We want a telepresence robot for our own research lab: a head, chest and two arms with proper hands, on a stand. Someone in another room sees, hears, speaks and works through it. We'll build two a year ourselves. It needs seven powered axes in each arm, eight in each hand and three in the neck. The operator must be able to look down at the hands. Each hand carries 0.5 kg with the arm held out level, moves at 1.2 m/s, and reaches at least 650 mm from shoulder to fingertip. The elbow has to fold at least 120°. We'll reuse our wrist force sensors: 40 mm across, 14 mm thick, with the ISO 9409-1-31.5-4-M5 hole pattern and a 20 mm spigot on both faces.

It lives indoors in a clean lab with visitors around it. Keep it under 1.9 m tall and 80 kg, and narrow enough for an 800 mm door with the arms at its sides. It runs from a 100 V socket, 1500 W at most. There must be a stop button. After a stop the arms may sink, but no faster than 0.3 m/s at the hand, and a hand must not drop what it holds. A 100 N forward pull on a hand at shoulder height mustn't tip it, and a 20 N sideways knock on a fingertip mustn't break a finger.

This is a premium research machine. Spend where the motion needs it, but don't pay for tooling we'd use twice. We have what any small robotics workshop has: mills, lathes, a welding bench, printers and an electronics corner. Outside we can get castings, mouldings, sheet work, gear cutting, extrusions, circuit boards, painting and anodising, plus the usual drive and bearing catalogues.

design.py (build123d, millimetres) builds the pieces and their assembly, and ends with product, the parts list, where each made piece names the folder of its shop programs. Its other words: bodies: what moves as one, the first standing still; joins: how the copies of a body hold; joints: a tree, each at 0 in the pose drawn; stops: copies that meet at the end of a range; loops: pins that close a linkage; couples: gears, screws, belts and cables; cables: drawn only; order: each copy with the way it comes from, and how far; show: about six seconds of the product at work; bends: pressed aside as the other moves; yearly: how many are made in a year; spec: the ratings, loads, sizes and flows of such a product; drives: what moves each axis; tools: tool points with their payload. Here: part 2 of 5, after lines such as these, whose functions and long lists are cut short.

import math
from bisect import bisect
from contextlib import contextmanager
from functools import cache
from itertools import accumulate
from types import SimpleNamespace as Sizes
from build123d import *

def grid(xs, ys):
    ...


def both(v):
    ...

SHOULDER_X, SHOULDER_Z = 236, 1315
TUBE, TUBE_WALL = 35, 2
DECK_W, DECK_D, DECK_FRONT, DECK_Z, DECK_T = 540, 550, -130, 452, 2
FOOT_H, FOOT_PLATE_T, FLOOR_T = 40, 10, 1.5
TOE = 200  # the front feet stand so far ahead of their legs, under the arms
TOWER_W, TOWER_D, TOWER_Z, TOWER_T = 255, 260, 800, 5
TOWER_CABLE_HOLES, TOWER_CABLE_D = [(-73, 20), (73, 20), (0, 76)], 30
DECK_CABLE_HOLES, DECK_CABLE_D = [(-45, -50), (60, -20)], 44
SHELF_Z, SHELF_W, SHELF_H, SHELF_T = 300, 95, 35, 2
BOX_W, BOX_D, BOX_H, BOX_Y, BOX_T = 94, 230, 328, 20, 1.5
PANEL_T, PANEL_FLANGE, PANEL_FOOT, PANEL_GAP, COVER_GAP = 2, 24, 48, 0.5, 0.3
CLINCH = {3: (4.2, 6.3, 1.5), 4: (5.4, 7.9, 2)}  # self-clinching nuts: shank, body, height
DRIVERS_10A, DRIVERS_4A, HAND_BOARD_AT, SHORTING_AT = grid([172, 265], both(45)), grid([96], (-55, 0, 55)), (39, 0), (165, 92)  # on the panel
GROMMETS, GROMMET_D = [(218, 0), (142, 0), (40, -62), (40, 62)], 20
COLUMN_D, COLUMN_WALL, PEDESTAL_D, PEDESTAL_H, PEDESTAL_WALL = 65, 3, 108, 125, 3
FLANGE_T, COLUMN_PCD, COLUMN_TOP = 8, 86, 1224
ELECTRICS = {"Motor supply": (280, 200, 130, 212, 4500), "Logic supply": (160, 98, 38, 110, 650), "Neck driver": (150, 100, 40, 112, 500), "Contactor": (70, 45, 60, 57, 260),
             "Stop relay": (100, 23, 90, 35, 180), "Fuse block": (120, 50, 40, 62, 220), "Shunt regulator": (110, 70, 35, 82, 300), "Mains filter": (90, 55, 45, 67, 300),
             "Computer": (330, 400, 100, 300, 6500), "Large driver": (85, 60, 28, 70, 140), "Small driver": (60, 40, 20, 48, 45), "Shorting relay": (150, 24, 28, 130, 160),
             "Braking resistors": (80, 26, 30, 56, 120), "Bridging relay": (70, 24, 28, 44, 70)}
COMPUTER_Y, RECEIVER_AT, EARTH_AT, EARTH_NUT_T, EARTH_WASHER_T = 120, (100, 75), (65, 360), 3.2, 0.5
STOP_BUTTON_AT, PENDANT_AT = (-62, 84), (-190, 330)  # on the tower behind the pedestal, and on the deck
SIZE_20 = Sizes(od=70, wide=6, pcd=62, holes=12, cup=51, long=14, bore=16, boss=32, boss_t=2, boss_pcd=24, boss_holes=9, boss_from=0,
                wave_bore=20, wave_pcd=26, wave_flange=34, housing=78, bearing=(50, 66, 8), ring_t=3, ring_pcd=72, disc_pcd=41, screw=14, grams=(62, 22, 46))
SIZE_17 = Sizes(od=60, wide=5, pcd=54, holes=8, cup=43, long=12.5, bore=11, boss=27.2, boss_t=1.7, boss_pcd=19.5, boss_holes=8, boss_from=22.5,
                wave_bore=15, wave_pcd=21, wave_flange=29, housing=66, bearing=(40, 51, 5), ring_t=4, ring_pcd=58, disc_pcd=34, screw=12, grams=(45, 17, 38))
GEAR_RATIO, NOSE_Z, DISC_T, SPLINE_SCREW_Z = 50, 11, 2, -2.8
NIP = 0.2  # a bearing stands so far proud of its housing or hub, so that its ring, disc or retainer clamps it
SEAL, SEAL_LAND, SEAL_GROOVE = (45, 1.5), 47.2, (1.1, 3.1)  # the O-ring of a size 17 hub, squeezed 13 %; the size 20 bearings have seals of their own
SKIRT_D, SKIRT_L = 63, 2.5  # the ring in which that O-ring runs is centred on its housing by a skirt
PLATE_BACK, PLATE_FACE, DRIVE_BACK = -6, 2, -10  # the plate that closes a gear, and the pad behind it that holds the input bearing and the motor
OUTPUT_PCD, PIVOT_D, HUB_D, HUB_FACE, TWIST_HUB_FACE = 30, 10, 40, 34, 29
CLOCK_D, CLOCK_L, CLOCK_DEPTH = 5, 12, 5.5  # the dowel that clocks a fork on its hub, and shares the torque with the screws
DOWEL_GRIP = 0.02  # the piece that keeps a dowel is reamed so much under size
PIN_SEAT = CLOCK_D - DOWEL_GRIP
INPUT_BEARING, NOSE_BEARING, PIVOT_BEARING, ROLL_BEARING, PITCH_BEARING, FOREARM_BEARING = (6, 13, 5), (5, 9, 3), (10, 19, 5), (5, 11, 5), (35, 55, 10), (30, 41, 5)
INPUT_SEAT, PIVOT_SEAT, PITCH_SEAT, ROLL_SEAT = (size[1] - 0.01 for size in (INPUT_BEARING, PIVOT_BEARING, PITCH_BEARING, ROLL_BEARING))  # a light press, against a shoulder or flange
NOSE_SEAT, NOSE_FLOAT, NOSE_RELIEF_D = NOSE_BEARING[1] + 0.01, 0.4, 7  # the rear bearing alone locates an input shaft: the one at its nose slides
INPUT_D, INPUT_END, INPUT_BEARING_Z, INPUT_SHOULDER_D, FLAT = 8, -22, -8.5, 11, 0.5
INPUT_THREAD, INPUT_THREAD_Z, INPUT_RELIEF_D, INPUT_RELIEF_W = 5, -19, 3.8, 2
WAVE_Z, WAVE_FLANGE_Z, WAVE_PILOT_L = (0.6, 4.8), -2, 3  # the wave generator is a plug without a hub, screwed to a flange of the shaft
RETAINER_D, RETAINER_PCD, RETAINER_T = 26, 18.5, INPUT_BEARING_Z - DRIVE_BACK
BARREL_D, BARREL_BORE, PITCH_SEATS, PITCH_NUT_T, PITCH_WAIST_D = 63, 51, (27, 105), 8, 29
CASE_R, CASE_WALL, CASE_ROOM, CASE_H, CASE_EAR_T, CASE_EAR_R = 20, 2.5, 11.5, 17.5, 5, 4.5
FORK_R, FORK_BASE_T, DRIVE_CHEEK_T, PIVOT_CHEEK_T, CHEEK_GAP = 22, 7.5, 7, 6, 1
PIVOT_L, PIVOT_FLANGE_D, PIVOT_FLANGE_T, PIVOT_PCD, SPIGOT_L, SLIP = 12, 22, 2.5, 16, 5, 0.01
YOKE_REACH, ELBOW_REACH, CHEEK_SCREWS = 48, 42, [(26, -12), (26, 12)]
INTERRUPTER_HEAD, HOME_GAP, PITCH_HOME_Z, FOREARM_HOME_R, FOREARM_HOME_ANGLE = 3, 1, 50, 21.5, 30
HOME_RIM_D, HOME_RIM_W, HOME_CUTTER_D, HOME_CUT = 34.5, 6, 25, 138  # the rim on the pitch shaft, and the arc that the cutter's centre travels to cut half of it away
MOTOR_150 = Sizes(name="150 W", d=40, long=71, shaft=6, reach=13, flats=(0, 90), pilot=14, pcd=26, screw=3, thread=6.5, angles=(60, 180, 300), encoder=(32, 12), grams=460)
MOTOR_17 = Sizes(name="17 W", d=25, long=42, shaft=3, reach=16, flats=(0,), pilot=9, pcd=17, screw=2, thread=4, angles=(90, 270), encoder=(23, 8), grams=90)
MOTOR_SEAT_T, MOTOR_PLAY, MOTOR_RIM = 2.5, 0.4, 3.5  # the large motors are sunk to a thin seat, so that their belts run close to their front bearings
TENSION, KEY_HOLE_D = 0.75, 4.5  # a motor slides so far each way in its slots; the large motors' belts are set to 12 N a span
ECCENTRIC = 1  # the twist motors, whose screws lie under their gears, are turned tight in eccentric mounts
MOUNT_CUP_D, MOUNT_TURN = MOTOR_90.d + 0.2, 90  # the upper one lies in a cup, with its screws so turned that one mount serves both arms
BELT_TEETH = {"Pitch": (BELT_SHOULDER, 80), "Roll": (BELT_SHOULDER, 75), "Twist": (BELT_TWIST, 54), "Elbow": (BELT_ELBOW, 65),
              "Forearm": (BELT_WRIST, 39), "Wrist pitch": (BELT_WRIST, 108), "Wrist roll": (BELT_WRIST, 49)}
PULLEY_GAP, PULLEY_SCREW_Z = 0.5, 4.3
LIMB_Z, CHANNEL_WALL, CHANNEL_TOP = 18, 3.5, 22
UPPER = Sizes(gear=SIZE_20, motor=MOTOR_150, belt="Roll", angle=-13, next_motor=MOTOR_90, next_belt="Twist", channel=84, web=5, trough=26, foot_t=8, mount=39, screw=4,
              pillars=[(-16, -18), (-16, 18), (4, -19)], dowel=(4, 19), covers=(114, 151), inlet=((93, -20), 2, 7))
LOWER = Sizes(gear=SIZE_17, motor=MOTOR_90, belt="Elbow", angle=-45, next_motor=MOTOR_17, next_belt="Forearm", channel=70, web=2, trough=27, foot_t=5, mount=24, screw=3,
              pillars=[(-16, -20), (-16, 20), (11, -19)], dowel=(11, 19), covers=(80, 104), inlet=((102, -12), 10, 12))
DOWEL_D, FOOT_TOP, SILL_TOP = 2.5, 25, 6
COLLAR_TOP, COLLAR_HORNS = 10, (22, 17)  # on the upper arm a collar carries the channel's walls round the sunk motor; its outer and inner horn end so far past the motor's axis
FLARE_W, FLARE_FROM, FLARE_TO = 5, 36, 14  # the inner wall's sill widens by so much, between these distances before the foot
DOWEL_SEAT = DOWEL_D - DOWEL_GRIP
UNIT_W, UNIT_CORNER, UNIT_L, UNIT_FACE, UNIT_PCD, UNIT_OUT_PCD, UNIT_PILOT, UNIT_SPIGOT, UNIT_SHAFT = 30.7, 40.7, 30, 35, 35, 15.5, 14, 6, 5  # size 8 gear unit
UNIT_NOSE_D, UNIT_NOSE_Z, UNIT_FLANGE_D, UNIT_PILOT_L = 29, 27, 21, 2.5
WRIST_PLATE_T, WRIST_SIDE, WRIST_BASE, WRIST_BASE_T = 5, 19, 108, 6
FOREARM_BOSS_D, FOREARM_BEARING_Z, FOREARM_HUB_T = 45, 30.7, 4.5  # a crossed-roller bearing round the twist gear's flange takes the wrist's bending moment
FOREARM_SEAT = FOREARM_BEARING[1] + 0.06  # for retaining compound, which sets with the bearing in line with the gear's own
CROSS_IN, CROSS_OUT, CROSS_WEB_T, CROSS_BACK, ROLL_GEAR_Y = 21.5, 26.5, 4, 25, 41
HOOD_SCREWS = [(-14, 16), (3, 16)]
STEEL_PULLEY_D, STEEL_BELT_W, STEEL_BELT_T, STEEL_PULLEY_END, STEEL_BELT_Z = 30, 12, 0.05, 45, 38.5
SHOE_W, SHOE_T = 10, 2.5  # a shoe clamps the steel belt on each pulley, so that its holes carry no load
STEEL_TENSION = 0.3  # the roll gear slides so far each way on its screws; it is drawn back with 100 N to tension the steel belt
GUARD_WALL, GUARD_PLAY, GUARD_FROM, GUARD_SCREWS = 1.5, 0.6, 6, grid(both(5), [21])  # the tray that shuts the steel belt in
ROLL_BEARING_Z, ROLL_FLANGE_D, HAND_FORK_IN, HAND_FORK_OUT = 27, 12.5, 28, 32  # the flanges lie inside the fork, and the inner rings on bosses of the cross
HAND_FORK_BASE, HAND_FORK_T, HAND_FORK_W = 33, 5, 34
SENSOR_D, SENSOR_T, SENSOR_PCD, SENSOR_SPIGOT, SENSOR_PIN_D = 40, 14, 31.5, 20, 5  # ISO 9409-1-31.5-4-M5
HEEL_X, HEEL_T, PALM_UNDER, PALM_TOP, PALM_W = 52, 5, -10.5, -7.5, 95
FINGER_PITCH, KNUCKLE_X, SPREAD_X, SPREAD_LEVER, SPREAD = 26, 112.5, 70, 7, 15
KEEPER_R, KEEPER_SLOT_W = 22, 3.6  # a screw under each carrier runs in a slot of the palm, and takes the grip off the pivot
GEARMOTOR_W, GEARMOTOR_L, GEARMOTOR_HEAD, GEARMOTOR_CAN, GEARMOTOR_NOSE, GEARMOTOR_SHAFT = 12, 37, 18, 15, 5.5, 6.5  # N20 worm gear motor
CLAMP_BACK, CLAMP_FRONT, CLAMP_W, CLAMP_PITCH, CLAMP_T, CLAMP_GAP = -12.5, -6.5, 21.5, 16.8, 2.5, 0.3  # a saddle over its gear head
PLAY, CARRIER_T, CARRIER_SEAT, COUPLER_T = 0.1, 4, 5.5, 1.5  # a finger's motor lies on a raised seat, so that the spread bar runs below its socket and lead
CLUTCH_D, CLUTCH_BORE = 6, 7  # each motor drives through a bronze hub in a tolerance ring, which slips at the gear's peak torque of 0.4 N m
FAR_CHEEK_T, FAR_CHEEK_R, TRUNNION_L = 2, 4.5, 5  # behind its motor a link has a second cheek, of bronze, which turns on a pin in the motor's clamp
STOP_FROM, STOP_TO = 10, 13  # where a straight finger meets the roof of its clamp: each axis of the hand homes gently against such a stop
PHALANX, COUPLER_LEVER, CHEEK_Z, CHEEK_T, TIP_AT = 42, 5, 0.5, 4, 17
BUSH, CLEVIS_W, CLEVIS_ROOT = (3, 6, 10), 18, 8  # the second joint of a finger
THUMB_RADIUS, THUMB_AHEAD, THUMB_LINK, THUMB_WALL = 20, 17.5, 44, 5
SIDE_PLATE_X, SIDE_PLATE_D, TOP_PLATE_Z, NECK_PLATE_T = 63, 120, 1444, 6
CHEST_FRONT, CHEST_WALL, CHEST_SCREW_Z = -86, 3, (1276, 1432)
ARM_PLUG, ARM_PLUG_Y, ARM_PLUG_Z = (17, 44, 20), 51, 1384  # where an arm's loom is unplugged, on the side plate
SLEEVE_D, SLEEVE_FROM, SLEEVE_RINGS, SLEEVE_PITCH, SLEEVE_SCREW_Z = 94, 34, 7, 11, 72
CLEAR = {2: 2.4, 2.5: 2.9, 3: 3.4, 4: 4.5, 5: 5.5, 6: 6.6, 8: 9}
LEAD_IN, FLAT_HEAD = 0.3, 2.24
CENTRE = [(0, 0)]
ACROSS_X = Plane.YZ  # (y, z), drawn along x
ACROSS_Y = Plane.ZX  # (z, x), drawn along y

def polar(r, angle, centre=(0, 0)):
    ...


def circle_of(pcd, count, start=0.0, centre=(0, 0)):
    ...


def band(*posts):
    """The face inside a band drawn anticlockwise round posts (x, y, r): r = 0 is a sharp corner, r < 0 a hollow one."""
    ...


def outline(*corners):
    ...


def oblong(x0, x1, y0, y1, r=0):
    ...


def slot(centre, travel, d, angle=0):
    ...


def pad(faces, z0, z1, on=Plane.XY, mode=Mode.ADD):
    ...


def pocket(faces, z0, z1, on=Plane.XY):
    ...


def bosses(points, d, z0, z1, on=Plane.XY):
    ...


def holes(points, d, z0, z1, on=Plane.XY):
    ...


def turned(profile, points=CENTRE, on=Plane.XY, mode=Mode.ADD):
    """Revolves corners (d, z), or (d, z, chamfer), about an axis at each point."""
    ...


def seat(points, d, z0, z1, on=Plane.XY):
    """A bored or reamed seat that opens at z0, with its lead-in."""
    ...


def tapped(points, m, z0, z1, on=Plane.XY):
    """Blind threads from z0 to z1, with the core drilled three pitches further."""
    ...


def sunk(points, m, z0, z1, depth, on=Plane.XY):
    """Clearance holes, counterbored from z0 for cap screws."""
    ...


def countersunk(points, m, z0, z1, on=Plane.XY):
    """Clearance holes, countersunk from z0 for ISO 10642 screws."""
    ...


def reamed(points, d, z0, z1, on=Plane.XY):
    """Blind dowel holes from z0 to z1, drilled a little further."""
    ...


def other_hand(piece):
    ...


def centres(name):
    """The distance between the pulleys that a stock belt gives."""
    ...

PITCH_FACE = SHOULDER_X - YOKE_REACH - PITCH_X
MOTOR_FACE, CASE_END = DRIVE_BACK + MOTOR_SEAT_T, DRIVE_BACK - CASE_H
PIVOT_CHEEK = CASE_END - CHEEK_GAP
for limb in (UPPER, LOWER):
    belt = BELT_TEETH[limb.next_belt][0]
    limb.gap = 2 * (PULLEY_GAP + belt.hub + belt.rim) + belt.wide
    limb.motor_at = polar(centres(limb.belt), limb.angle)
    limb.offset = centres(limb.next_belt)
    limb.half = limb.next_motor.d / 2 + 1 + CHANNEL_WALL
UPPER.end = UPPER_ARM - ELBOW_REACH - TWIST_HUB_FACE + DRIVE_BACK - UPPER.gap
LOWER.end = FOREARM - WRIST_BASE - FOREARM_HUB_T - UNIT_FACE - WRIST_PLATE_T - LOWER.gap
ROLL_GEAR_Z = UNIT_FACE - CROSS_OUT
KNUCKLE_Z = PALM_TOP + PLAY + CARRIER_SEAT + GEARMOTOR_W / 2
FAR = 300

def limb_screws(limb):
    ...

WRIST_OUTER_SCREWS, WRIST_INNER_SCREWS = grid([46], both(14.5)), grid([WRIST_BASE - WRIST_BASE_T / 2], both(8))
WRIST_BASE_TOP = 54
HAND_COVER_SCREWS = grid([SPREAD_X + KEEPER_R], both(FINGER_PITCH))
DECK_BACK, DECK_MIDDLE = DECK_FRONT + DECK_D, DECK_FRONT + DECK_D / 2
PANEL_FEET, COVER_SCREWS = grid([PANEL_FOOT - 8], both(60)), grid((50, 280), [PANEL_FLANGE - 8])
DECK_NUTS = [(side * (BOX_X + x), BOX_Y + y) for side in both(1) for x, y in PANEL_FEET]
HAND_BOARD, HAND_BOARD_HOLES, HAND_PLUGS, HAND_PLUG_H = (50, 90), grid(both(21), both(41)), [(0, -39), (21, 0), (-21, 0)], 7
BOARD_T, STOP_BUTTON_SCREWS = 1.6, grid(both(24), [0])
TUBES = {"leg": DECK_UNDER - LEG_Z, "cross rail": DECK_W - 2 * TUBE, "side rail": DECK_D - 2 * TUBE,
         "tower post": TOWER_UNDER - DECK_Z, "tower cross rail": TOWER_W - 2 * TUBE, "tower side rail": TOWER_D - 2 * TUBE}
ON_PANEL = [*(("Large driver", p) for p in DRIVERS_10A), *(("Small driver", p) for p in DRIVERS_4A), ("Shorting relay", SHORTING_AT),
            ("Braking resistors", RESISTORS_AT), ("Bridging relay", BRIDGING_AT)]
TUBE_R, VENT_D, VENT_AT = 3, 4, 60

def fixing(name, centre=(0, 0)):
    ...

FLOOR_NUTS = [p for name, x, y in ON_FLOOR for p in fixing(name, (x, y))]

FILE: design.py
def square_tube(name):
    with BuildPart() as part:
        pad(oblong(*both(TUBE / 2), *both(TUBE / 2), TUBE_R), 0, TUBES[name])
        pocket(oblong(*both(TUBE / 2 - TUBE_WALL), *both(TUBE / 2 - TUBE_WALL), TUBE_R - TUBE_WALL), 0, TUBES[name])
        holes([(0, VENT_AT)], VENT_D, 0, TUBE, ACROSS_X)  # lets the air out in welding
    return part.part


def make_leg():
    return square_tube("leg")


def make_cross_rail():
    return square_tube("cross rail")


def make_side_rail():
    return square_tube("side rail")


def make_tower_post():
    return square_tube("tower post")


def make_tower_cross_rail():
    return square_tube("tower cross rail")


def make_tower_side_rail():
    return square_tube("tower side rail")


def make_foot_plate():
    with BuildPart() as part:
        pad(oblong(*both(TUBE / 2), *both(TUBE / 2), TUBE_R), 0, FOOT_PLATE_T)
        holes(CENTRE, 10, 0, FOOT_PLATE_T)
    return part.part


def make_toe_plate():
    corner = TUBE / 2 - TUBE_R
    with BuildPart() as part:
        pad(band((0, -TOE, TUBE / 2), (corner, corner, TUBE_R), (-corner, corner, TUBE_R)), 0, FOOT_PLATE_T)
        holes([(0, -TOE)], 10, 0, FOOT_PLATE_T)
    return part.part


def make_deck_plate():
    with BuildPart() as part:
        pad(oblong(*both(DECK_W / 2), DECK_FRONT, DECK_BACK, TUBE_R), 0, DECK_T)
        holes(DECK_CABLE_HOLES, DECK_CABLE_D, 0, DECK_T)
        holes(DECK_NUTS, CLINCH[4][0], 0, DECK_T)
        holes([PENDANT_AT], 16.4, 0, DECK_T)
    return part.part


def make_floor_plate():
    x0, x1, y0, y1 = DECK_W / 2 - TUBE - 4, DECK_W / 2 - 8, DECK_D / 2 - TUBE - 4, DECK_D / 2 - 8
    quarter = [(x1, y0, 2), (x0, y0, 4), (x0, y1, 2)]
    corners = [(sx * x, DECK_MIDDLE + sy * y, r) for sx, sy in ((1, 1), (-1, 1), (-1, -1), (1, -1)) for x, y, r in quarter[::sx * sy]]
    with BuildPart() as part:
        pad(outline(*corners), 0, FLOOR_T)
        holes(FLOOR_NUTS, CLINCH[4][0], 0, FLOOR_T)
        holes([EARTH_AT], CLEAR[4], 0, FLOOR_T)
    return part.part


def make_tower_plate():
    with BuildPart() as part:
        pad(oblong(*both(TOWER_W / 2), *both(TOWER_D / 2), TUBE_R), 0, TOWER_T)
        holes(CENTRE, 44, 0, TOWER_T)
        holes(circle_of(COLUMN_PCD, 4, 45), CLEAR[8], 0, TOWER_T)
        holes(TOWER_CABLE_HOLES, TOWER_CABLE_D, 0, TOWER_T)
        holes([(STOP_BUTTON_AT[0] + x, STOP_BUTTON_AT[1] + y) for x, y in STOP_BUTTON_SCREWS], CLEAR[4], 0, TOWER_T)
        holes([STOP_BUTTON_AT], 20, 0, TOWER_T)  # for the gland
        holes([(RECEIVER_AT[0] - 20, RECEIVER_AT[1] + y) for y in both(10)], 4, 0, TOWER_T)
    return part.part


def flange(at, angle, width, height, t, wider=0):
    """A flange bent up with an inner radius of t; its bend begins at the point at, and runs out toward angle."""
    plane = Plane((*at, 0), x_dir=(*polar(1, angle), 0), z_dir=(*polar(1, angle - 90), 0))
    bend = [Edge.make_three_point_arc(*((*polar(r, a, (0, 2 * t)), 0) for a in (-90, -45, 0))) for r in (t, 2 * t)]
    pad(Face(Wire([*bend, Edge.make_line((0, 0), (0, t)), Edge.make_line((t, 2 * t), (2 * t, 2 * t))])), -width / 2, width / 2, plane)
    pad(oblong(t, 2 * t, 2 * t, height), -width / 2, width / 2, plane)
    if wider:
        pad(oblong(t, 2 * t, 3 * t, height), -width / 2 - wider, width / 2 + wider, plane)


def make_shelf_rail():
    with BuildPart() as part:
        pad(oblong(-SHELF_W, -2 * SHELF_T, *both(DECK_D / 2 - 10)), 0, SHELF_T)
        flange((-2 * SHELF_T, 0), 0, DECK_D - 20, SHELF_H, SHELF_T)
        holes(grid([ELECTRICS["Computer"][3] / 2 - DECK_W / 2 + TUBE], both(DECK_MIDDLE - COMPUTER_Y)), CLEAR[4], 0, SHELF_T)
    return part.part


def make_driver_panel():
    t, half, top = PANEL_T, BOX_D / 2 - BOX_T - COVER_GAP - 2 * PANEL_T, BOX_H - 6
    with BuildPart() as part:
        pad(outline((3 * t, -half, 0), (top, -half, 0), (top, half, 0), (3 * t, half, 0), (3 * t, half - t, 0), (2 * t, half - t, 0), (2 * t, t - half, 0), (3 * t, t - half, 0)), 0, t)
        flange((2 * t, 0), 180, 2 * (half - t), PANEL_FOOT, t)
        for side in both(1):
            flange(((top + 3 * t) / 2, side * half), side * 90, top - 3 * t, PANEL_FLANGE, t)
        holes([(y, z) for z, y in PANEL_FEET], CLEAR[4], -1, t + 1, ACROSS_X)
        holes([(z, x) for x, z in COVER_SCREWS], CLINCH[3][0], -BOX_D, BOX_D, ACROSS_Y)
        holes(sorted({(round(x), side * round(y)) for name, at in ON_PANEL for x, y in fixing(name, at) for side in both(1)}), CLEAR[3], 0, t)  # for the left or the right box
        holes([(HAND_BOARD_AT[0] + x, y) for x, y in HAND_BOARD_HOLES], 4.2, 0, t)  # for clinch standoffs
        holes(GROMMETS, GROMMET_D, 0, t)
    return part.part


def make_driver_cover():
    t, half, top = BOX_T, BOX_D / 2 - 2 * BOX_T, BOX_H - 2 * BOX_T
    with BuildPart() as part:
        pad(outline((0.5, -half, 0), (top - t, -half, 0), (top - t, t - half, 0), (top, t - half, 0), (top, half - t, 0), (top - t, half - t, 0), (top - t, half, 0), (0.5, half, 0)), 0, t)
        flange((top, 0), 0, 2 * (half - t), BOX_W, t, wider=2 * t - 0.4)
        for side in both(1):
            flange(((top - t + 0.5) / 2, side * half), side * 90, top - t - 0.5, BOX_W, t)
        holes([(BOX_W - z, x) for x, z in COVER_SCREWS], CLEAR[4], -BOX_D, BOX_D, ACROSS_Y)
    return part.part


def round_tube(d, wall, length):
    with BuildPart() as part:
        bosses(CENTRE, d, 0, length)
        holes(CENTRE, d - 2 * wall, 0, length)
    return part.part


def make_column_tube():
    return round_tube(COLUMN_D, COLUMN_WALL, COLUMN_TOP - TOWER_Z - 2 * FLANGE_T)


def make_pedestal_tube():
    return round_tube(PEDESTAL_D, PEDESTAL_WALL, PEDESTAL_H - 2 * FLANGE_T)


def make_pedestal_ring():
    return round_tube(PEDESTAL_D, (PEDESTAL_D - COLUMN_D - 0.4) / 2, FLANGE_T)


def make_column_foot():
    with BuildPart() as part:
        bosses(CENTRE, PEDESTAL_D, 0, FLANGE_T)
        holes(CENTRE, 44, 0, FLANGE_T)
        holes(circle_of(COLUMN_PCD, 4, 45), 8, 0, FLANGE_T)
    return part.part


SIDE_PLATE_FEET, SIDE_PLATE_HEADS = grid(both(SIDE_PLATE_X), both(24)), grid(both(SIDE_PLATE_X), both(22))


def make_column_head():
    x = SIDE_PLATE_X + 8
    with BuildPart() as part:
        pad(band((0, -30, 8), (x - 6, -27, 6), (x - 6, 27, 6), (0, 30, 8), (6 - x, 27, 6), (6 - x, -27, 6)), 0, FLANGE_T)
        holes(CENTRE, 44, 0, FLANGE_T)
        holes(SIDE_PLATE_FEET, CLEAR[5], 0, FLANGE_T)
    return part.part


# ======== Joints of the shoulder and elbow

OUTPUT_SCREWS, ARM_PLUG_SCREWS = circle_of(OUTPUT_PCD, 4, 45), grid(both(ARM_PLUG[1] / 2 + 5), [0])
PIVOT_SCREWS, CLOCK_AT = circle_of(PIVOT_PCD, 2), [(OUTPUT_PCD / 2, 0)]
NOSE_SEAT_END, PIVOT_DEPTH = NOSE_Z + NOSE_BEARING[2] + NOSE_FLOAT, 6
NOSE_FLOOR = NOSE_SEAT_END + 0.6


def spline_screws(gear, angle=0):
    return circle_of(gear.pcd, gear.holes, 180 / gear.holes + angle)


def boss_screws(gear):
    return circle_of(gear.boss_pcd, gear.boss_holes, gear.boss_from)


def disc_screws(gear):
    return circle_of(gear.disc_pcd, 6, 30)


def ring_screws(gear):
    return circle_of(gear.ring_pcd, 6, 15)


def wave_screws(gear):
    return circle_of(gear.wave_pcd, 4, 45)


def retainer_screws(angle=0):
    return circle_of(RETAINER_PCD, 3, angle)


def case_screws(belt, angle=0):
    return circle_of(BELT_TEETH[belt][0].case_pcd, 4, 90 + angle)[:3]


def case_dowels(limb, angle=0):
    """They bring the pivot bearing in the belt case on to the gear's axis."""
    return [polar(BELT_TEETH[limb.belt][0].case_pcd / 2, angle + a) for a in both(90 + 360 / limb.gear.holes)]


def motor_screws(motor, centre=(0, 0), angle=0):
    """They lie clear of the belt's spans, where a key reaches them while it is on."""
    return [polar(motor.pcd / 2, angle + a, centre) for a in motor.angles]


def bearing_z(gear):
    return gear.long + DISC_T, gear.long + DISC_T + gear.bearing[2]


def gear_seat(gear, angle=0):
    """In front, the pilot of a circular spline and room for the input shaft's flange. Behind, the input bearing lies between a shoulder and its retainer."""
    floor = INPUT_BEARING_Z + NIP
    seat(CENTRE, gear.od, PLATE_FACE, 0)
    holes(CENTRE, gear.wave_flange + 2, 0, WAVE_FLANGE_Z - 0.5)
    holes(CENTRE, INPUT_SHOULDER_D, 0, DRIVE_BACK)
    holes(CENTRE, RETAINER_D + 0.6, DRIVE_BACK, floor)
    seat(CENTRE, INPUT_SEAT, floor, INPUT_BEARING_Z + INPUT_BEARING[2])
    holes(retainer_screws(angle), 2, floor, 0)
    sunk(spline_screws(gear, angle), 3, DRIVE_BACK, 0, SPLINE_SCREW_Z - DRIVE_BACK)


def motor_slots(motor, centre, angle, z0, z1, on=Plane.XY):
    pocket([slot(centre, TENSION, motor.pilot + 0.2, angle), *(slot(p, TENSION, CLEAR[motor.screw], angle) for p in motor_screws(motor, centre, angle))], z0, z1, on)


def drive_seat(gear, motor, belt, angle=0):
    """The pad of a plate that carries a gear, the motor sunk beside it, and the belt's case."""
    centre = polar(centres(belt), angle)
    pad(band((0, 0, gear.housing / 2), (*centre, motor.d / 2 + MOTOR_RIM)), DRIVE_BACK, PLATE_BACK)
    gear_seat(gear, angle)
    pocket(slot(centre, TENSION, motor.d + MOTOR_PLAY, angle), PLATE_FACE, MOTOR_FACE)
    motor_slots(motor, centre, angle, DRIVE_BACK, MOTOR_FACE)
    tapped(case_screws(belt, angle), 3, DRIVE_BACK, DRIVE_BACK + 6.5)


def gear_housing(gear):
    (_, outer, _), (z0, z1) = gear.bearing, bearing_z(gear)
    top, root = z1 - NIP, z1 - SKIRT_L - 0.5
    rim = [(gear.housing, root), (SKIRT_D - 2 * SLIP, root), (SKIRT_D - 2 * SLIP, top, LEAD_IN)] if gear is SIZE_17 else [(gear.housing, top, 0.5)]
    with BuildPart() as part:
        turned([(gear.od, PLATE_FACE + 0.5, LEAD_IN), (gear.housing, PLATE_FACE + 0.5, 0.5), *rim, (outer, top, LEAD_IN), (outer, z0),
                (outer - 3, z0), (outer - 3, z0 - 0.5), (gear.cup + 3.5, z0 - 1.5), (gear.cup + 3.5, gear.wide), (gear.od, gear.wide)])
        tapped(spline_screws(gear), 3, gear.wide, gear.wide + 6)
        tapped(ring_screws(gear), 2.5, top, top - 5.5)
    return part.part


def make_roll_housing():
    return gear_housing(SIZE_20)


def make_elbow_housing():
    return gear_housing(SIZE_17)


def spigot(face):
    """The corners of the spigot that centres a fork's base."""
    return [(PIVOT_D - SLIP, face), (PIVOT_D - SLIP, face + SPIGOT_L, LEAD_IN), (0, face + SPIGOT_L)]


def nose(gear):
    """The corners of the pilot for a flexspline, with the seat of the input shaft's nose bearing inside it."""
    return [(0, NOSE_FLOOR), (NOSE_RELIEF_D, NOSE_FLOOR), (NOSE_RELIEF_D, NOSE_SEAT_END), (NOSE_SEAT, NOSE_SEAT_END), (NOSE_SEAT, NOSE_Z, LEAD_IN), (gear.bore - 0.03, NOSE_Z, LEAD_IN), (gear.bore - 0.03, gear.long)]


def output_holes(gear, face):
    """For the flexspline behind, and the fork in front."""
    tapped(boss_screws(gear), 4, gear.long, gear.long + 7.5)
    tapped(OUTPUT_SCREWS, 4, face, face - 8)
    reamed(CLOCK_AT, CLOCK_D, face, face - CLOCK_DEPTH)


def hub(gear, face, bored=True):
    bore, (z0, z1) = gear.bearing[0], bearing_z(gear)
    step, top, (g0, g1) = z0 + NIP, z1 + gear.ring_t - 0.3, (z1 + z for z in SEAL_GROOVE)
    gland = [(bore + 4, z1 + 0.5), (SEAL_LAND, z1 + 0.5), (SEAL_LAND, g0), (SEAL[0], g0), (SEAL[0], g1), (SEAL_LAND, g1), (SEAL_LAND, top)]
    middle = [(PIVOT_D, face, LEAD_IN), (PIVOT_D, face - PIVOT_DEPTH), (0, face - PIVOT_DEPTH)] if bored else spigot(face)
    with BuildPart() as part:
        turned([*nose(gear), (gear.boss, gear.long), (gear.boss, step), (bore, step, 0.5), (bore, z1), (bore + 4, z1), *(gland if gear is SIZE_17 else [(bore + 4, top, 0.5)]),
                (HUB_D, top), (HUB_D, face, 0.5), *middle])
        output_holes(gear, face)
        tapped(disc_screws(gear), 2, step, step + 4.5)
    return part.part


def make_roll_hub():
    return hub(SIZE_20, HUB_FACE)


def make_elbow_hub():
    return hub(SIZE_17, HUB_FACE)


def make_twist_hub():
    return hub(SIZE_17, TWIST_HUB_FACE, bored=False)


def ring_bore(gear):
    return gear.bearing[1] - 3.4


def bearing_ring(gear):
    skirt = [(SKIRT_D, 0), (SKIRT_D, -SKIRT_L, LEAD_IN), (gear.housing, -SKIRT_L)] if gear is SIZE_17 else [(gear.housing, 0)]
    with BuildPart() as part:
        turned([(ring_bore(gear), 0), *skirt, (gear.housing, gear.ring_t, 0.5), (ring_bore(gear), gear.ring_t, 0.5)])
        holes(ring_screws(gear), CLEAR[2.5], 0, gear.ring_t)
    return part.part


def make_roll_bearing_ring():
    return bearing_ring(SIZE_20)


def make_elbow_bearing_ring():
    return bearing_ring(SIZE_17)


def clamp_disc(gear):
    with BuildPart() as part:
        bosses(CENTRE, gear.bearing[0] + 3.5, 0, DISC_T)
        holes(CENTRE, gear.boss + 0.4, 0, DISC_T)
        countersunk(disc_screws(gear), 2, DISC_T, 0)
    return part.part


def make_roll_clamp_disc():
    return clamp_disc(SIZE_20)


def make_elbow_clamp_disc():
    return clamp_disc(SIZE_17)


def input_shaft(gear):
    (d, _, wide), tip, end = INPUT_BEARING, NOSE_BEARING[0], NOSE_Z + NOSE_BEARING[2]
    journal, collar, pilot, pilot_end = INPUT_THREAD_Z + INPUT_RELIEF_W, INPUT_BEARING_Z + wide, gear.wave_bore - SLIP, WAVE_Z[0] + WAVE_PILOT_L
    with BuildPart() as part:
        turned([(0, INPUT_END), (INPUT_THREAD, INPUT_END, LEAD_IN), (INPUT_THREAD, INPUT_THREAD_Z), (INPUT_RELIEF_D, INPUT_THREAD_Z), (INPUT_RELIEF_D, journal), (d, journal, LEAD_IN), (d, collar),
                (INPUT_D, collar), (INPUT_D, WAVE_FLANGE_Z), (gear.wave_flange, WAVE_FLANGE_Z, LEAD_IN), (gear.wave_flange, WAVE_Z[0], LEAD_IN), (pilot, WAVE_Z[0]), (pilot, pilot_end, LEAD_IN),
                (INPUT_D, pilot_end), (INPUT_D, NOSE_Z - 0.5), (tip + 1, NOSE_Z - 0.5), (tip + 1, NOSE_Z), (tip, NOSE_Z), (tip, end, LEAD_IN), (0, end)])
        pocket(oblong(d / 2 - FLAT, d, *both(d)), journal, DRIVE_BACK - PULLEY_GAP)  # for the pulley's set screw
        countersunk(wave_screws(gear), 3, WAVE_FLANGE_Z, WAVE_Z[0])
    return part.part


def make_input_shaft():
    return input_shaft(SIZE_20)


def make_elbow_input_shaft():
    return input_shaft(SIZE_17)


def make_bearing_retainer():
    with BuildPart() as part:
        bosses(CENTRE, RETAINER_D, 0, RETAINER_T)
        holes(CENTRE, INPUT_SHOULDER_D, 0, RETAINER_T)
        countersunk(retainer_screws(), 2, RETAINER_T, 0)
    return part.part


def make_pitch_barrel():
    gear, outer, wide, (near, far) = SIZE_20, PITCH_SEAT, PITCH_BEARING[2], PITCH_SEATS
    with BuildPart() as part:
        turned([(gear.od, PLATE_FACE + 0.5, LEAD_IN), (gear.housing, PLATE_FACE + 0.5, 0.5), (gear.housing, 18, 0.5), (BARREL_D, 18), (BARREL_D, far + wide, 0.5), (outer, far + wide, LEAD_IN), (outer, far),
                (BARREL_BORE, far), (BARREL_BORE, near + wide), (outer, near + wide), (outer, near), (PITCH_BEARING[1] + 1, near - 1), (PITCH_BEARING[1] + 1, gear.wide), (gear.od, gear.wide)])
        tapped(spline_screws(gear), 3, gear.wide, gear.wide + 6)
        holes([(SLEEVE_SCREW_Z, 0)], 3, *both(BARREL_D), ACROSS_Y)
        holes([(0, PITCH_HOME_Z)], 3, 0, -BARREL_D, ACROSS_X)
    return part.part


PITCH_THREAD = (SIZE_20.long, PITCH_SEATS[0] - 3)
PITCH_WAIST = (PITCH_HOME_Z + HOME_RIM_W / 2 + 2, PITCH_SEATS[1] - 2)


def make_pitch_shaft():
    gear, (d, _, wide), (near, far), (w0, w1) = SIZE_20, PITCH_BEARING, PITCH_SEATS, PITCH_WAIST
    with BuildSketch() as cut_away:
        SlotArc(Edge.make_circle((PITCH_WAIST_D + HOME_CUTTER_D) / 2, start_angle=180 - HOME_CUT / 2, end_angle=180 + HOME_CUT / 2), HOME_CUTTER_D)
    with BuildPart() as part:
        turned([*nose(gear), (d, gear.long, 1), (d, PITCH_THREAD[1]), (d - 2.4, PITCH_THREAD[1]), (d - 2.4, near), (d, near), (d, near + wide + 1), (HOME_RIM_D, near + wide + 2), (HOME_RIM_D, w0),
                (PITCH_WAIST_D, w0 + 8), (PITCH_WAIST_D, w1 - 8), (HOME_RIM_D, w1), (d, w1 + 1), (d, far + wide), (HUB_D, far + wide), (HUB_D, PITCH_FACE, 0.5), *spigot(PITCH_FACE)])
        pocket(cut_away.face(), PITCH_HOME_Z - HOME_RIM_W / 2, PITCH_HOME_Z + HOME_RIM_W / 2)
        output_holes(gear, PITCH_FACE)
    return part.part


def make_side_plate():
    top, foot, half, z = SHOULDER_Z - TOP_PLATE_Z, SHOULDER_Z - COLUMN_TOP, SIDE_PLATE_D / 2, (PLATE_BACK + PLATE_FACE) / 2
    with BuildPart() as part:
        pad(outline((top, -half, 4), (52, -half, 10), (foot, -32, 4), (foot, 32, 4), (52, half, 10), (top, half, 4)), PLATE_BACK, PLATE_FACE)
        pocket(oblong(top + 20, -48, *both(half - 18), 12), PLATE_BACK, PLATE_FACE)
        drive_seat(SIZE_20, MOTOR_150, "Pitch")
        pocket(oblong(foot, FAR, -half, half), DRIVE_BACK, PLATE_BACK)  # the pad ends flush with the foot
        holes(grid([SHOULDER_Z - ARM_PLUG_Z + x for x, _ in ARM_PLUG_SCREWS], both(ARM_PLUG_Y)), 3, PLATE_BACK, PLATE_FACE)
        tapped([(y, z) for _, y in SIDE_PLATE_FEET[:2]], 5, foot, foot - 10, ACROSS_X)
        tapped([(y, z) for _, y in SIDE_PLATE_HEADS[:2]], 4, top, top + 10, ACROSS_X)
        for side in both(1):
            tapped([(z, SHOULDER_Z - h) for h in CHEST_SCREW_Z], 4, side * half, side * (half - 8), ACROSS_Y)
    return part.part


def fork(reach):
    """Two cheeks on a base: the thick one is bolted to a hub, the thin one holds the pivot pin."""
    back, front, base_screws = PIVOT_CHEEK - PIVOT_CHEEK_T, HUB_FACE + DRIVE_CHEEK_T, circle_of(OUTPUT_PCD, 4, 45, (0, LIMB_Z))
    with BuildPart() as part:
        pad(band((0, 0, FORK_R), (reach, -FORK_R, 0), (reach, FORK_R, 0)), back, front)
        pocket(oblong(-FORK_R, reach - FORK_BASE_T, *both(FORK_R)), PIVOT_CHEEK, HUB_FACE)
        seat(CENTRE, PIVOT_D, front, HUB_FACE)
        seat(CENTRE, PIVOT_D, back, PIVOT_CHEEK)
        holes(OUTPUT_SCREWS, CLEAR[4], HUB_FACE, front)
        seat(CLOCK_AT, PIN_SEAT, front, HUB_FACE)
        holes(CHEEK_SCREWS, 3, back, front)
        holes(PIVOT_SCREWS, 2.5, back, front)
        seat([(0, LIMB_Z)], PIVOT_D, reach, reach - FORK_BASE_T, ACROSS_X)
        holes([(0, LIMB_Z - OUTPUT_PCD / 2)], PIN_SEAT, reach, reach - FORK_BASE_T, ACROSS_X)
        sunk(base_screws, 4, reach - FORK_BASE_T, reach, 4.2, ACROSS_X)
    return part.part


def make_pivot_pin():
    with BuildPart() as part:
        turned([(0, -PIVOT_L), (PIVOT_D - SLIP, -PIVOT_L, 0.5), (PIVOT_D - SLIP, 0), (PIVOT_FLANGE_D, 0), (PIVOT_FLANGE_D, PIVOT_FLANGE_T, LEAD_IN), (0, PIVOT_FLANGE_T)])
        holes(PIVOT_SCREWS, CLEAR[2.5], 0, PIVOT_FLANGE_T)
        holes(circle_of(PIVOT_PCD, 2, 90), 2.5, 0, PIVOT_FLANGE_T)  # its own screws jack it out by these
    return part.part


def make_shoulder_yoke():
    return fork(YOKE_REACH)


def make_elbow_fork():
    return fork(ELBOW_REACH)


def belt_case(belt, motor, limb=None):
    """Guards a belt; on a limb it is dowelled, and also holds the bearing for the fork's pivot pin."""
    far, r, flange = centres(belt), BELT_TEETH[belt][0].case_r, BELT_TEETH[belt][0].case_pcd / 2 + CASE_EAR_R
    with BuildPart() as part:
        pad(band((0, 0, flange), (far, 0, CASE_R)), DRIVE_BACK, DRIVE_BACK - CASE_EAR_T)
        pad(band((0, 0, r), (far, 0, CASE_R)), DRIVE_BACK, DRIVE_BACK - CASE_ROOM - CASE_WALL)
        bosses(CENTRE, 30, DRIVE_BACK, CASE_END)
        holes(CENTRE, PIVOT_BEARING[1] - 3, DRIVE_BACK, CASE_END + CASE_WALL)
        if limb:
            seat(CENTRE, PIVOT_SEAT, CASE_END, CASE_END + PIVOT_BEARING[2])
            holes(case_dowels(limb), DOWEL_SEAT, DRIVE_BACK, CASE_END)
        pocket(band((0, 0, r - CASE_WALL), (far, 0, CASE_R - CASE_WALL)), DRIVE_BACK, DRIVE_BACK - CASE_ROOM)
        holes(case_screws(belt), CLEAR[3], DRIVE_BACK, CASE_END)
        holes(motor_screws(motor, (far, 0)), KEY_HOLE_D, DRIVE_BACK, CASE_END)  # for the key that sets the tension
    return part.part


def make_pitch_belt_guard():
    return belt_case("Pitch", MOTOR_150)


def make_shoulder_belt_case():
    return belt_case(UPPER.belt, UPPER.motor, UPPER)


def make_elbow_belt_case():
    return belt_case(LOWER.belt, LOWER.motor, LOWER)

def limb_frame(limb, plate, ribs=()):
    """A gear plate, a channel round the next motor, and a foot that holds this motor's mount. The channel's web takes the next joint's torque. ribs: the plan and the top of each."""
    y0, y1, foot_face = -limb.offset - limb.half, -limb.offset + limb.half, limb.end - limb.foot_t
    foot = Plane((limb.end, 0, LIMB_Z), x_dir=(0, -1, 0), z_dir=(1, 0, 0))
    with BuildPart() as part:
        pad(plate, PLATE_BACK, PLATE_FACE)
        pad(oblong(limb.channel, limb.end, y0, y1), PLATE_BACK, SILL_TOP)
        pad(outline((foot_face - 6, y0, 0), (limb.end, y0, 0), (limb.end, y1 + 6, 0), (foot_face, y1 + 6, 0), (foot_face, y1, 5.5), (foot_face - 6, y1, 0)), PLATE_BACK, SILL_TOP)
        pad(oblong(limb.channel, foot_face - 11, y0, y1), PLATE_BACK, CHANNEL_TOP)
        pocket(oblong(limb.channel, foot_face, -limb.offset - limb.trough / 2, -limb.offset + limb.trough / 2, 5.5), PLATE_BACK + limb.web, PLATE_FACE)
        pocket(oblong(0, foot_face, y0 + CHANNEL_WALL, y1 - CHANNEL_WALL, 5.5), PLATE_FACE, CHANNEL_TOP)
        for plan, top in ribs:
            pad(plan, PLATE_BACK, top)
        pocket(slot(limb.motor_at, TENSION, limb.motor.d + MOTOR_PLAY, limb.angle), PLATE_FACE, CHANNEL_TOP)
        pad(outline((-21, -FOOT_TOP, 5), (-y0, -FOOT_TOP, 10), (-y0, LIMB_Z - PLATE_BACK, 0), (-21, LIMB_Z - PLATE_BACK, 0)), -limb.foot_t, 0, foot)
        drive_seat(limb.gear, limb.motor, limb.belt, limb.angle)
        holes(case_dowels(limb, limb.angle), DOWEL_D, DRIVE_BACK, 0)
        holes([(limb.offset, -ECCENTRIC)], limb.mount, -limb.foot_t, 0, foot)
        holes([(limb.end - limb.foot_t / 2, -limb.offset)], 3, LIMB_Z, LIMB_Z + FOOT_TOP)  # for the mount's set screw
        holes(limb.pillars, CLEAR[limb.screw], -limb.foot_t, 0, foot)
        reamed([limb.dowel], DOWEL_D, 0, -5.5, foot)
        holes([(LIMB_Z + z, x) for x, z in limb_screws(limb)], 3, y0, y1, ACROSS_Y)
    return part.part


def motor_mount(limb):
    motor, half, off_centre = limb.next_motor, limb.foot_t / 2, (0, -ECCENTRIC)
    with BuildPart() as part:
        turned([(0, -half), (limb.mount - 0.04, -half, 0.5), (limb.mount - 0.04, half, 0.5), (0, half)])
        holes([off_centre], motor.pilot, -half, half)
        if limb is UPPER:  # a cup, whose screw heads lie flush under the belt
            holes([off_centre], MOUNT_CUP_D, -half, half - MOTOR_SEAT_T)
            countersunk(motor_screws(motor, off_centre, MOUNT_TURN), motor.screw, half, -half)
        else:
            holes(motor_screws(motor, off_centre), CLEAR[motor.screw], -half, half)
    return part.part


def make_twist_motor_mount():
    return motor_mount(UPPER)


def make_forearm_motor_mount():
    return motor_mount(LOWER)


@cache
def make_upper_arm_frame_l():
    y0, y1 = -UPPER.offset - UPPER.half, -UPPER.offset + UPPER.half
    seat_post = (*UPPER.motor_at, UPPER.motor.d / 2 + MOTOR_RIM)
    (x, y, r), (outer, inner), start, foot_face, sill = seat_post, COLLAR_HORNS, UPPER.channel, UPPER.end - UPPER.foot_t, y1 + FLARE_W
    plate = band((0, 0, SIZE_20.housing / 2), (start, y0 + 10, 10), (UPPER.end, y0, 0), (UPPER.end, y1, 0), (start, y1 + 9, -9), seat_post)
    with BuildSketch() as collar:
        add(outline((x, y, 0), (x - outer, y - outer, 3), (x - outer, -FAR, 0), (start + 6, -FAR, 0), (start + 6, y0 + CHANNEL_WALL, 0), (start, y0 + CHANNEL_WALL, 5.5),
                    (start, y1 - CHANNEL_WALL, 5.5), (start + 6, y1 - CHANNEL_WALL, 0), (start + 6, y + r, 0), (x - inner, y + r, 3), (x - inner, y + inner, 3)))
        add(plate, mode=Mode.INTERSECT)
    flare = outline((foot_face - FLARE_FROM, y1, 0), (UPPER.end, y1, 0), (UPPER.end, sill + 6, 0), (foot_face, sill + 6, 0), (foot_face, sill, 5.5), (foot_face - FLARE_TO, sill, 10))
    return limb_frame(UPPER, plate, [(collar.face(), COLLAR_TOP), (flare, SILL_TOP)])


@cache
def make_forearm_frame_l():
    y0, y1 = -LOWER.offset - LOWER.half, -LOWER.offset + LOWER.half
    seat_post = (*LOWER.motor_at, LOWER.motor.d / 2 + MOTOR_RIM)
    return limb_frame(LOWER, band((0, 0, SIZE_17.housing / 2), seat_post, (68, y0 - 8, -8), (LOWER.end, y0, 0), (LOWER.end, y1, 0), (52, y1 + 20, -20)))


def pillars(limb, back):
    bosses([*limb.pillars, limb.dowel], 2 * limb.screw + 1, back, back - limb.gap)
    tapped(limb.pillars, limb.screw, back - limb.gap, back - limb.gap + 2.5 * limb.screw)
    reamed([limb.dowel], DOWEL_D, back - limb.gap, back - limb.gap + 6)


@cache
def make_twist_case_l():
    with BuildPart() as part:
        bosses(CENTRE, SIZE_17.housing, DRIVE_BACK, PLATE_FACE)
        pillars(UPPER, DRIVE_BACK)
        gear_seat(SIZE_17)
    return part.part


# ======== Wrist

UNIT_SCREWS, UNIT_OUTPUT = circle_of(UNIT_PCD, 4, 45), circle_of(UNIT_OUT_PCD, 4, 45)
SENSOR_SCREWS, PALM_SCREWS = circle_of(SENSOR_PCD, 4, 45), circle_of(SENSOR_PCD, 4)
SENSOR_PIN, PALM_PIN = PALM_SCREWS[0], SENSOR_SCREWS[0]
FOREARM_HOME = polar(FOREARM_HOME_R, 90 - FOREARM_HOME_ANGLE, (0, WRIST_SIDE))
ROLL_GEAR = Plane((0, ROLL_GEAR_Y, ROLL_GEAR_Z), x_dir=(-1, 0, 0), z_dir=(0, 0, -1))


def unit_seat():
    seat(CENTRE, UNIT_PILOT, 0, -WRIST_PLATE_T)
    holes(UNIT_SCREWS, CLEAR[3], 0, -WRIST_PLATE_T)


@cache
def make_forearm_case_l():
    top, rim = FOREARM_BEARING_Z + FOREARM_BEARING[2], UNIT_FACE + FOREARM_HUB_T - HOME_GAP
    with BuildPart() as part:
        pad(band((-16, -20, 5), (13, -20, 5), (0, 0, FOREARM_BOSS_D / 2), (13, 20, 5), (-16, 20, 5)), -WRIST_PLATE_T, 0)
        bosses(CENTRE, FOREARM_BOSS_D, -WRIST_PLATE_T, rim)
        pocket(Rot(0, 0, FOREARM_HOME_ANGLE) * oblong(0, FAR, *both(FAR)), top, rim)
        pocket(oblong(*both(16), *both(16), 5.25), 0, rim)
        holes(CENTRE, FOREARM_SEAT, FOREARM_BEARING_Z - 0.3, top)
        holes(CENTRE, FOREARM_SEAT + 2 * LEAD_IN, top, rim)
        pillars(LOWER, -WRIST_PLATE_T)
        unit_seat()
    return part.part


def make_forearm_hub():
    (bore, _, wide), z0, face = FOREARM_BEARING, FOREARM_BEARING_Z, UNIT_FACE + FOREARM_HUB_T
    with BuildPart() as part:
        turned([(0, UNIT_FACE + 2.5), (UNIT_SPIGOT, UNIT_FACE + 2.5), (UNIT_SPIGOT, UNIT_FACE, LEAD_IN), (UNIT_FLANGE_D + 1, UNIT_FACE), (UNIT_FLANGE_D + 1, z0), (bore, z0, 0.5), (bore, z0 + wide),
                (bore + 4, z0 + wide), (bore + 4, face, 0.5), (UNIT_SPIGOT - 0.02, face), (UNIT_SPIGOT - 0.02, face + 2, LEAD_IN), (0, face + 2)])
        holes(UNIT_OUTPUT, CLEAR[3], UNIT_FACE, face)
    return part.part


def make_wrist_bracket():
    inside = WRIST_BASE - WRIST_BASE_T
    with BuildPart() as part:
        pad(band((0, 0, UNIT_CORNER / 2 + 0.5), (WRIST_BASE, -17, 0), (WRIST_BASE, 17, 0)), -WRIST_PLATE_T, 0)
        pad(oblong(inside, WRIST_BASE, -14, 14), 0, WRIST_BASE_TOP)
        pocket(slot((47, 0), 15, 14), -WRIST_PLATE_T, 0)
        unit_seat()
        motor_slots(MOTOR_17, (centres("Wrist pitch"), 0), 0, -WRIST_PLATE_T, 0)
        holes(WRIST_OUTER_SCREWS, 3, -WRIST_PLATE_T, 0)
        tapped(WRIST_INNER_SCREWS, 2.5, WRIST_BASE_TOP, WRIST_BASE_TOP - 7)
        seat([(0, WRIST_SIDE)], UNIT_SPIGOT, WRIST_BASE, inside, ACROSS_X)
        countersunk(circle_of(UNIT_OUT_PCD, 4, 45, (0, WRIST_SIDE)), 3, inside, WRIST_BASE, ACROSS_X)
        holes(grid(both(FOREARM_HOME[0]), [FOREARM_HOME[1]]), 3, inside, WRIST_BASE, ACROSS_X)
    return part.part


@cache
def make_wrist_cross_l():
    web, far = WRIST_SIDE - UNIT_FACE, centres("Wrist roll")
    with BuildPart() as part:
        pad(outline((web - CROSS_WEB_T, -11, 0), (9, -11, 9), (9, CROSS_BACK, 0), (web - CROSS_WEB_T, CROSS_BACK, 0)), *both(CROSS_OUT))
        pocket(oblong(-30, CROSS_IN, *both(CROSS_IN), 5.5), web, 10, ACROSS_X)
        pad(outline((-far - 13, CROSS_BACK, 8), (16, CROSS_BACK, 0), (16, ROLL_GEAR_Y + 16, 3), (-far - 13, ROLL_GEAR_Y + 16, 12)), ROLL_GEAR_Z, ROLL_GEAR_Z + WRIST_PLATE_T)
        seat(CENTRE, UNIT_SPIGOT, web, web - CROSS_WEB_T, ACROSS_X)
        holes(UNIT_OUTPUT, CLEAR[3], web, web - CROSS_WEB_T, ACROSS_X)
        bosses(CENTRE, ROLL_BEARING[0] + 1.8, CROSS_OUT, ROLL_BEARING_Z)
        bosses(CENTRE, ROLL_BEARING[0] + 1.8, -CROSS_OUT, -ROLL_BEARING_Z)
        holes(CENTRE, 4, *both(ROLL_BEARING_Z))
        holes(HOOD_SCREWS, 2.5, CROSS_OUT, CROSS_IN - 1)
        tapped(GUARD_SCREWS, 2.5, -CROSS_OUT, 4.5 - CROSS_OUT)
        pocket(slot((0, 0), STEEL_TENSION, UNIT_PILOT + 0.2, 90), 0, -WRIST_PLATE_T, ROLL_GEAR)
        holes(UNIT_SCREWS, 3 + 2 * STEEL_TENSION, 0, -WRIST_PLATE_T, ROLL_GEAR)
        motor_slots(MOTOR_17, (far, 0), 0, 0, -WRIST_PLATE_T, ROLL_GEAR)
    return part.part


def make_steel_belt_pulley():
    high = STEEL_PULLEY_END - CROSS_OUT
    with BuildPart() as part:
        turned([(UNIT_SPIGOT, 0, LEAD_IN), (STEEL_PULLEY_D, 0, 0.5), (STEEL_PULLEY_D, high, 0.5), (22, high), (22, 4), (UNIT_SPIGOT, 4)])
        holes(UNIT_OUTPUT, CLEAR[3], 0, 4)
        holes([(0, STEEL_BELT_Z - CROSS_OUT)], 4, 10, STEEL_PULLEY_D, ACROSS_X)
    return part.part


def make_belt_shoe():
    r = STEEL_PULLEY_D / 2 + STEEL_BELT_T
    with BuildPart() as part:
        pad(oblong(r - 2, r + SHOE_T, *both(SHOE_W / 2)), *both(STEEL_BELT_W / 2))
        holes(CENTRE, 2 * r, *both(STEEL_BELT_W / 2))
        holes(CENTRE, CLEAR[4], 0, 2 * r, ACROSS_X)
    return part.part


def make_hand_fork():
    face, r, half = HAND_FORK_BASE + HAND_FORK_T, STEEL_PULLEY_D / 2, HAND_FORK_W / 2
    with BuildPart() as part:
        pad(band((0, 0, 9), (HAND_FORK_BASE, -half, 0), (face, -half, 0), (face, half, 0), (HAND_FORK_BASE, half, 0)), HAND_FORK_IN, HAND_FORK_OUT)
        pad(band((0, 0, r), (HAND_FORK_BASE, -half, 0), (face, -half, 0), (face, half, 0), (HAND_FORK_BASE, half, 0)), -HAND_FORK_IN, -HAND_FORK_OUT)
        pad(oblong(HAND_FORK_BASE, face, -half, half), *both(HAND_FORK_IN))
        bosses(CENTRE, STEEL_PULLEY_D, -HAND_FORK_OUT, -STEEL_PULLEY_END)
        holes(CENTRE, ROLL_SEAT, -STEEL_PULLEY_END, HAND_FORK_OUT)
        seat(CENTRE, SENSOR_SPIGOT, face, HAND_FORK_BASE, ACROSS_X)
        holes([SENSOR_PIN[::-1]], PIN_SEAT, HAND_FORK_BASE, face, ACROSS_X)
        holes(SENSOR_SCREWS, CLEAR[5], HAND_FORK_BASE, face, ACROSS_X)
        tapped([(0, -STEEL_BELT_Z)], 4, r, r - 5, ACROSS_X)
    return part.part


# ======== Hand

FINGERS = {name: (k - 1.5) * FINGER_PITCH for k, name in enumerate(("index", "middle", "ring", "little"))}
OUTER_FINGER = FINGERS["little"]
CLAMP_X = (CLAMP_BACK + CLAMP_FRONT) / 2
CLAMP_SCREWS = grid([CLAMP_X], both(CLAMP_PITCH / 2))
HUB_R, PIN_D, LINK_R, WEB_R = 5, 3, 3.2, 2.1
FINGER_PIN_SEAT, FAR_CHEEK_BORE, CLUTCH_HUB_BORE = PIN_D - DOWEL_GRIP, PIN_D + 0.03, PIN_D + 0.05
CLEVIS = [(way * CLEVIS_W - GEARMOTOR_W) / 2 for way in both(1)]
BUSH_Z = [(way * BUSH[2] - GEARMOTOR_W) / 2 for way in both(1)]
COUPLER_L, SPREAD_BAR_L = math.hypot(PHALANX, 2 * COUPLER_LEVER), 2 * math.hypot(OUTER_FINGER, SPREAD_LEVER)
FAR_CHEEK_Z, THUMB_CHEEK_Z = -GEARMOTOR_W - PLAY, -GEARMOTOR_W - TRUNNION_L + FAR_CHEEK_T - PLAY
EAR_FROM = GEARMOTOR_W / 2 + FAR_CHEEK_T + 2 * PLAY
EAR_TO = GEARMOTOR_W / 2 + TRUNNION_L + 3 * PLAY
EAR_FACE_Z = -GEARMOTOR_W / 2 - EAR_TO
KNUCKLE_CHEEK_SCREWS, BASE_CHEEK_SCREWS = grid((14, 24), [0]), grid([THUMB_RADIUS + x for x in both(7.5)], [(GEARMOTOR_W + THUMB_WALL) / 2])
LINK_CHEEK_SCREWS, END_CHEEK_SCREWS = [(THUMB_LINK + x, y) for x, y in CLAMP_SCREWS], grid([13.5], both(2.5))


def clamp_screws(x, y):
    return [(x + dx, y + dy) for dx, dy in CLAMP_SCREWS]


@cache
def make_palm_l():
    heel, half, end, seat_z = HEEL_X + HEEL_T, PALM_W / 2, KNUCKLE_X + CLAMP_FRONT, KNUCKLE_Z - GEARMOTOR_W / 2
    run = 90 + SPREAD / 2
    keeper = [polar(reach, run, (SPREAD_X + KEEPER_R, OUTER_FINGER)) for reach in ((KEEPER_SLOT_W - PIN_D + 0.03) / 2, half)]
    with BuildPart() as part:
        pad(outline((heel, -half, 6), (end, -half, 5), (end, half, 5), (heel, half, 6)), PALM_UNDER, PALM_TOP)
        bosses(CENTRE, SENSOR_D + 2, HEEL_X, heel, ACROSS_X)
        pad(oblong(KNUCKLE_X + CLAMP_BACK - 1, end, *both((FINGER_PITCH + CLAMP_W) / 2)), PALM_TOP, seat_z)
        seat(CENTRE, SENSOR_SPIGOT, HEEL_X, HEEL_X + 3.2, ACROSS_X)
        holes(PALM_SCREWS, CLEAR[5], HEEL_X, heel, ACROSS_X)
        holes(grid(both(PALM_PIN[0]), [PALM_PIN[1]]), PIN_SEAT, HEEL_X, heel, ACROSS_X)
        countersunk([p for y in both(FINGER_PITCH / 2) for p in clamp_screws(KNUCKLE_X, y)], 2, PALM_UNDER, seat_z)
        countersunk([(SPREAD_X + y, side * (OUTER_FINGER + x)) for side in both(1) for x, y in CLAMP_SCREWS], 2, PALM_TOP, PALM_UNDER)
        holes([(SPREAD_X, OUTER_FINGER)], CLEAR[3], PALM_UNDER, PALM_TOP)
        holes([(SPREAD_X, -OUTER_FINGER), *HAND_COVER_SCREWS], 2, PALM_UNDER, PALM_TOP)
        pocket([band(*((x, side * y, KEEPER_SLOT_W / 2) for x, y in keeper)) for side in both(1)], PALM_UNDER, PALM_TOP)
    return part.part


def saddle(plan, top=GEARMOTOR_W + CLAMP_T):
    """Its legs stand clear of the plate, so that its screws squeeze the gear head."""
    pad(plan, CLAMP_GAP, top)
    pocket(oblong(*both(FAR), *both((GEARMOTOR_W + PLAY) / 2)), 0, GEARMOTOR_W)
    tapped(CLAMP_SCREWS, 2, CLAMP_GAP, CLAMP_GAP + 6)


def ear_saddle(*front):
    """A saddle with an ear behind the motor, which keeps the pin of a link's second cheek. front: the corners of what is built out over the link."""
    half, axis_z = CLAMP_W / 2, GEARMOTOR_W / 2
    saddle(outline((CLAMP_BACK, -EAR_TO, 0), *front, (CLAMP_FRONT, half, 0), (CLAMP_BACK, half, 0)))
    pocket(oblong(CLAMP_FRONT, FAR, -EAR_FROM, half, WEB_R), 0, GEARMOTOR_W)
    pocket(oblong(CLAMP_FRONT, FAR, *both(FAR)), 0, axis_z - 3.5)
    holes([(axis_z, 0)], FINGER_PIN_SEAT, -EAR_TO, -EAR_FROM, ACROSS_Y)


def make_motor_clamp():
    with BuildPart() as part:
        saddle(oblong(CLAMP_BACK, CLAMP_FRONT, *both(CLAMP_W / 2)))
    return part.part


def make_knuckle_clamp():
    """Its ear also holds the coupler's fixed pin, and its roof stops the straight finger."""
    tip, roof = COUPLER_LEVER + LINK_R, GEARMOTOR_W / 2 - LINK_R
    with BuildPart() as part:
        ear_saddle((STOP_TO, -EAR_TO, 3), (STOP_TO, roof, 1), (CLAMP_FRONT, roof, LINK_R))
        pocket(oblong(tip, FAR, *both(FAR)), 0, GEARMOTOR_W)
        holes([(GEARMOTOR_W / 2 + COUPLER_LEVER, COUPLER_LEVER)], 2, -EAR_TO, -EAR_FROM, ACROSS_Y)
    return part.part


@cache
def make_opposition_clamp_r():
    with BuildPart() as part:
        ear_saddle((FAR_CHEEK_R, -EAR_TO, 0), (FAR_CHEEK_R, -EAR_FROM, 0), (CLAMP_FRONT, -EAR_FROM, WEB_R))
    return part.part


def make_opposition_clamp_l():
    return other_hand(make_opposition_clamp_r())


def make_thumb_clamp():
    """For a motor whose shaft points at the plate: here the saddle's top is the ear. The thumb link's second cheek is screwed on its back."""
    half, top = CLAMP_W / 2, CHEEK_Z - THUMB_CHEEK_Z
    side = [(CLAMP_BACK, half, 0), (CLAMP_FRONT, half, 0), (CLAMP_FRONT, 3.5, WEB_R), (3.5, 3.5, 3)]
    with BuildPart() as part:
        saddle(outline(*((x, -y, r) for x, y, r in side), *reversed(side)), top)
        pocket(oblong(CLAMP_FRONT, FAR, *both(FAR)), -THUMB_CHEEK_Z - PLAY, top)
        holes(CENTRE, FINGER_PIN_SEAT, GEARMOTOR_W, top)
        tapped(CLAMP_SCREWS, 2, top, top - 5)
    return part.part


def clamp_seat(x, half):
    """The corners of a link's end that widens from half to take a clamp, whose motor has its shaft at x."""
    side = [(x + CLAMP_BACK, half, LINK_R), (x + CLAMP_BACK, CLAMP_W / 2, 0), (x + CLAMP_FRONT, CLAMP_W / 2, 0)]
    return [*((x, -y, r) for x, y, r in side), *reversed(side)]


def carrier(bore):
    knuckle, tail = KNUCKLE_X - SPREAD_X, -SPREAD_LEVER - 3
    with BuildPart() as part:
        pad(outline((tail, -HUB_R, 3), *clamp_seat(knuckle, HUB_R), (tail, HUB_R, 3)), 0, CARRIER_T)
        pad(oblong(knuckle + CLAMP_BACK, knuckle + CLAMP_FRONT, *both(CLAMP_W / 2)), 0, CARRIER_SEAT)
        holes(CENTRE, bore, 0, CARRIER_T)
        holes(grid([*both(SPREAD_LEVER), KEEPER_R], [0]), 2, 0, CARRIER_T)
        countersunk(clamp_screws(knuckle, 0), 2, 0, CARRIER_SEAT)
    return part.part


def make_finger_carrier():
    return carrier(PIN_D)


def make_driven_carrier():
    return carrier(CLUTCH_BORE)


def make_clutch_hub():
    """Its bore has the flat of the gearmotor's shaft, and play for retaining compound."""
    with BuildPart() as part:
        turned([(0, 0), (CLUTCH_D, 0, LEAD_IN), (CLUTCH_D, CHEEK_T, LEAD_IN), (0, CHEEK_T)])
        add(flatted_shaft(CLUTCH_HUB_BORE, 0, CHEEK_T, CHEEK_T), mode=Mode.SUBTRACT)
    return part.part
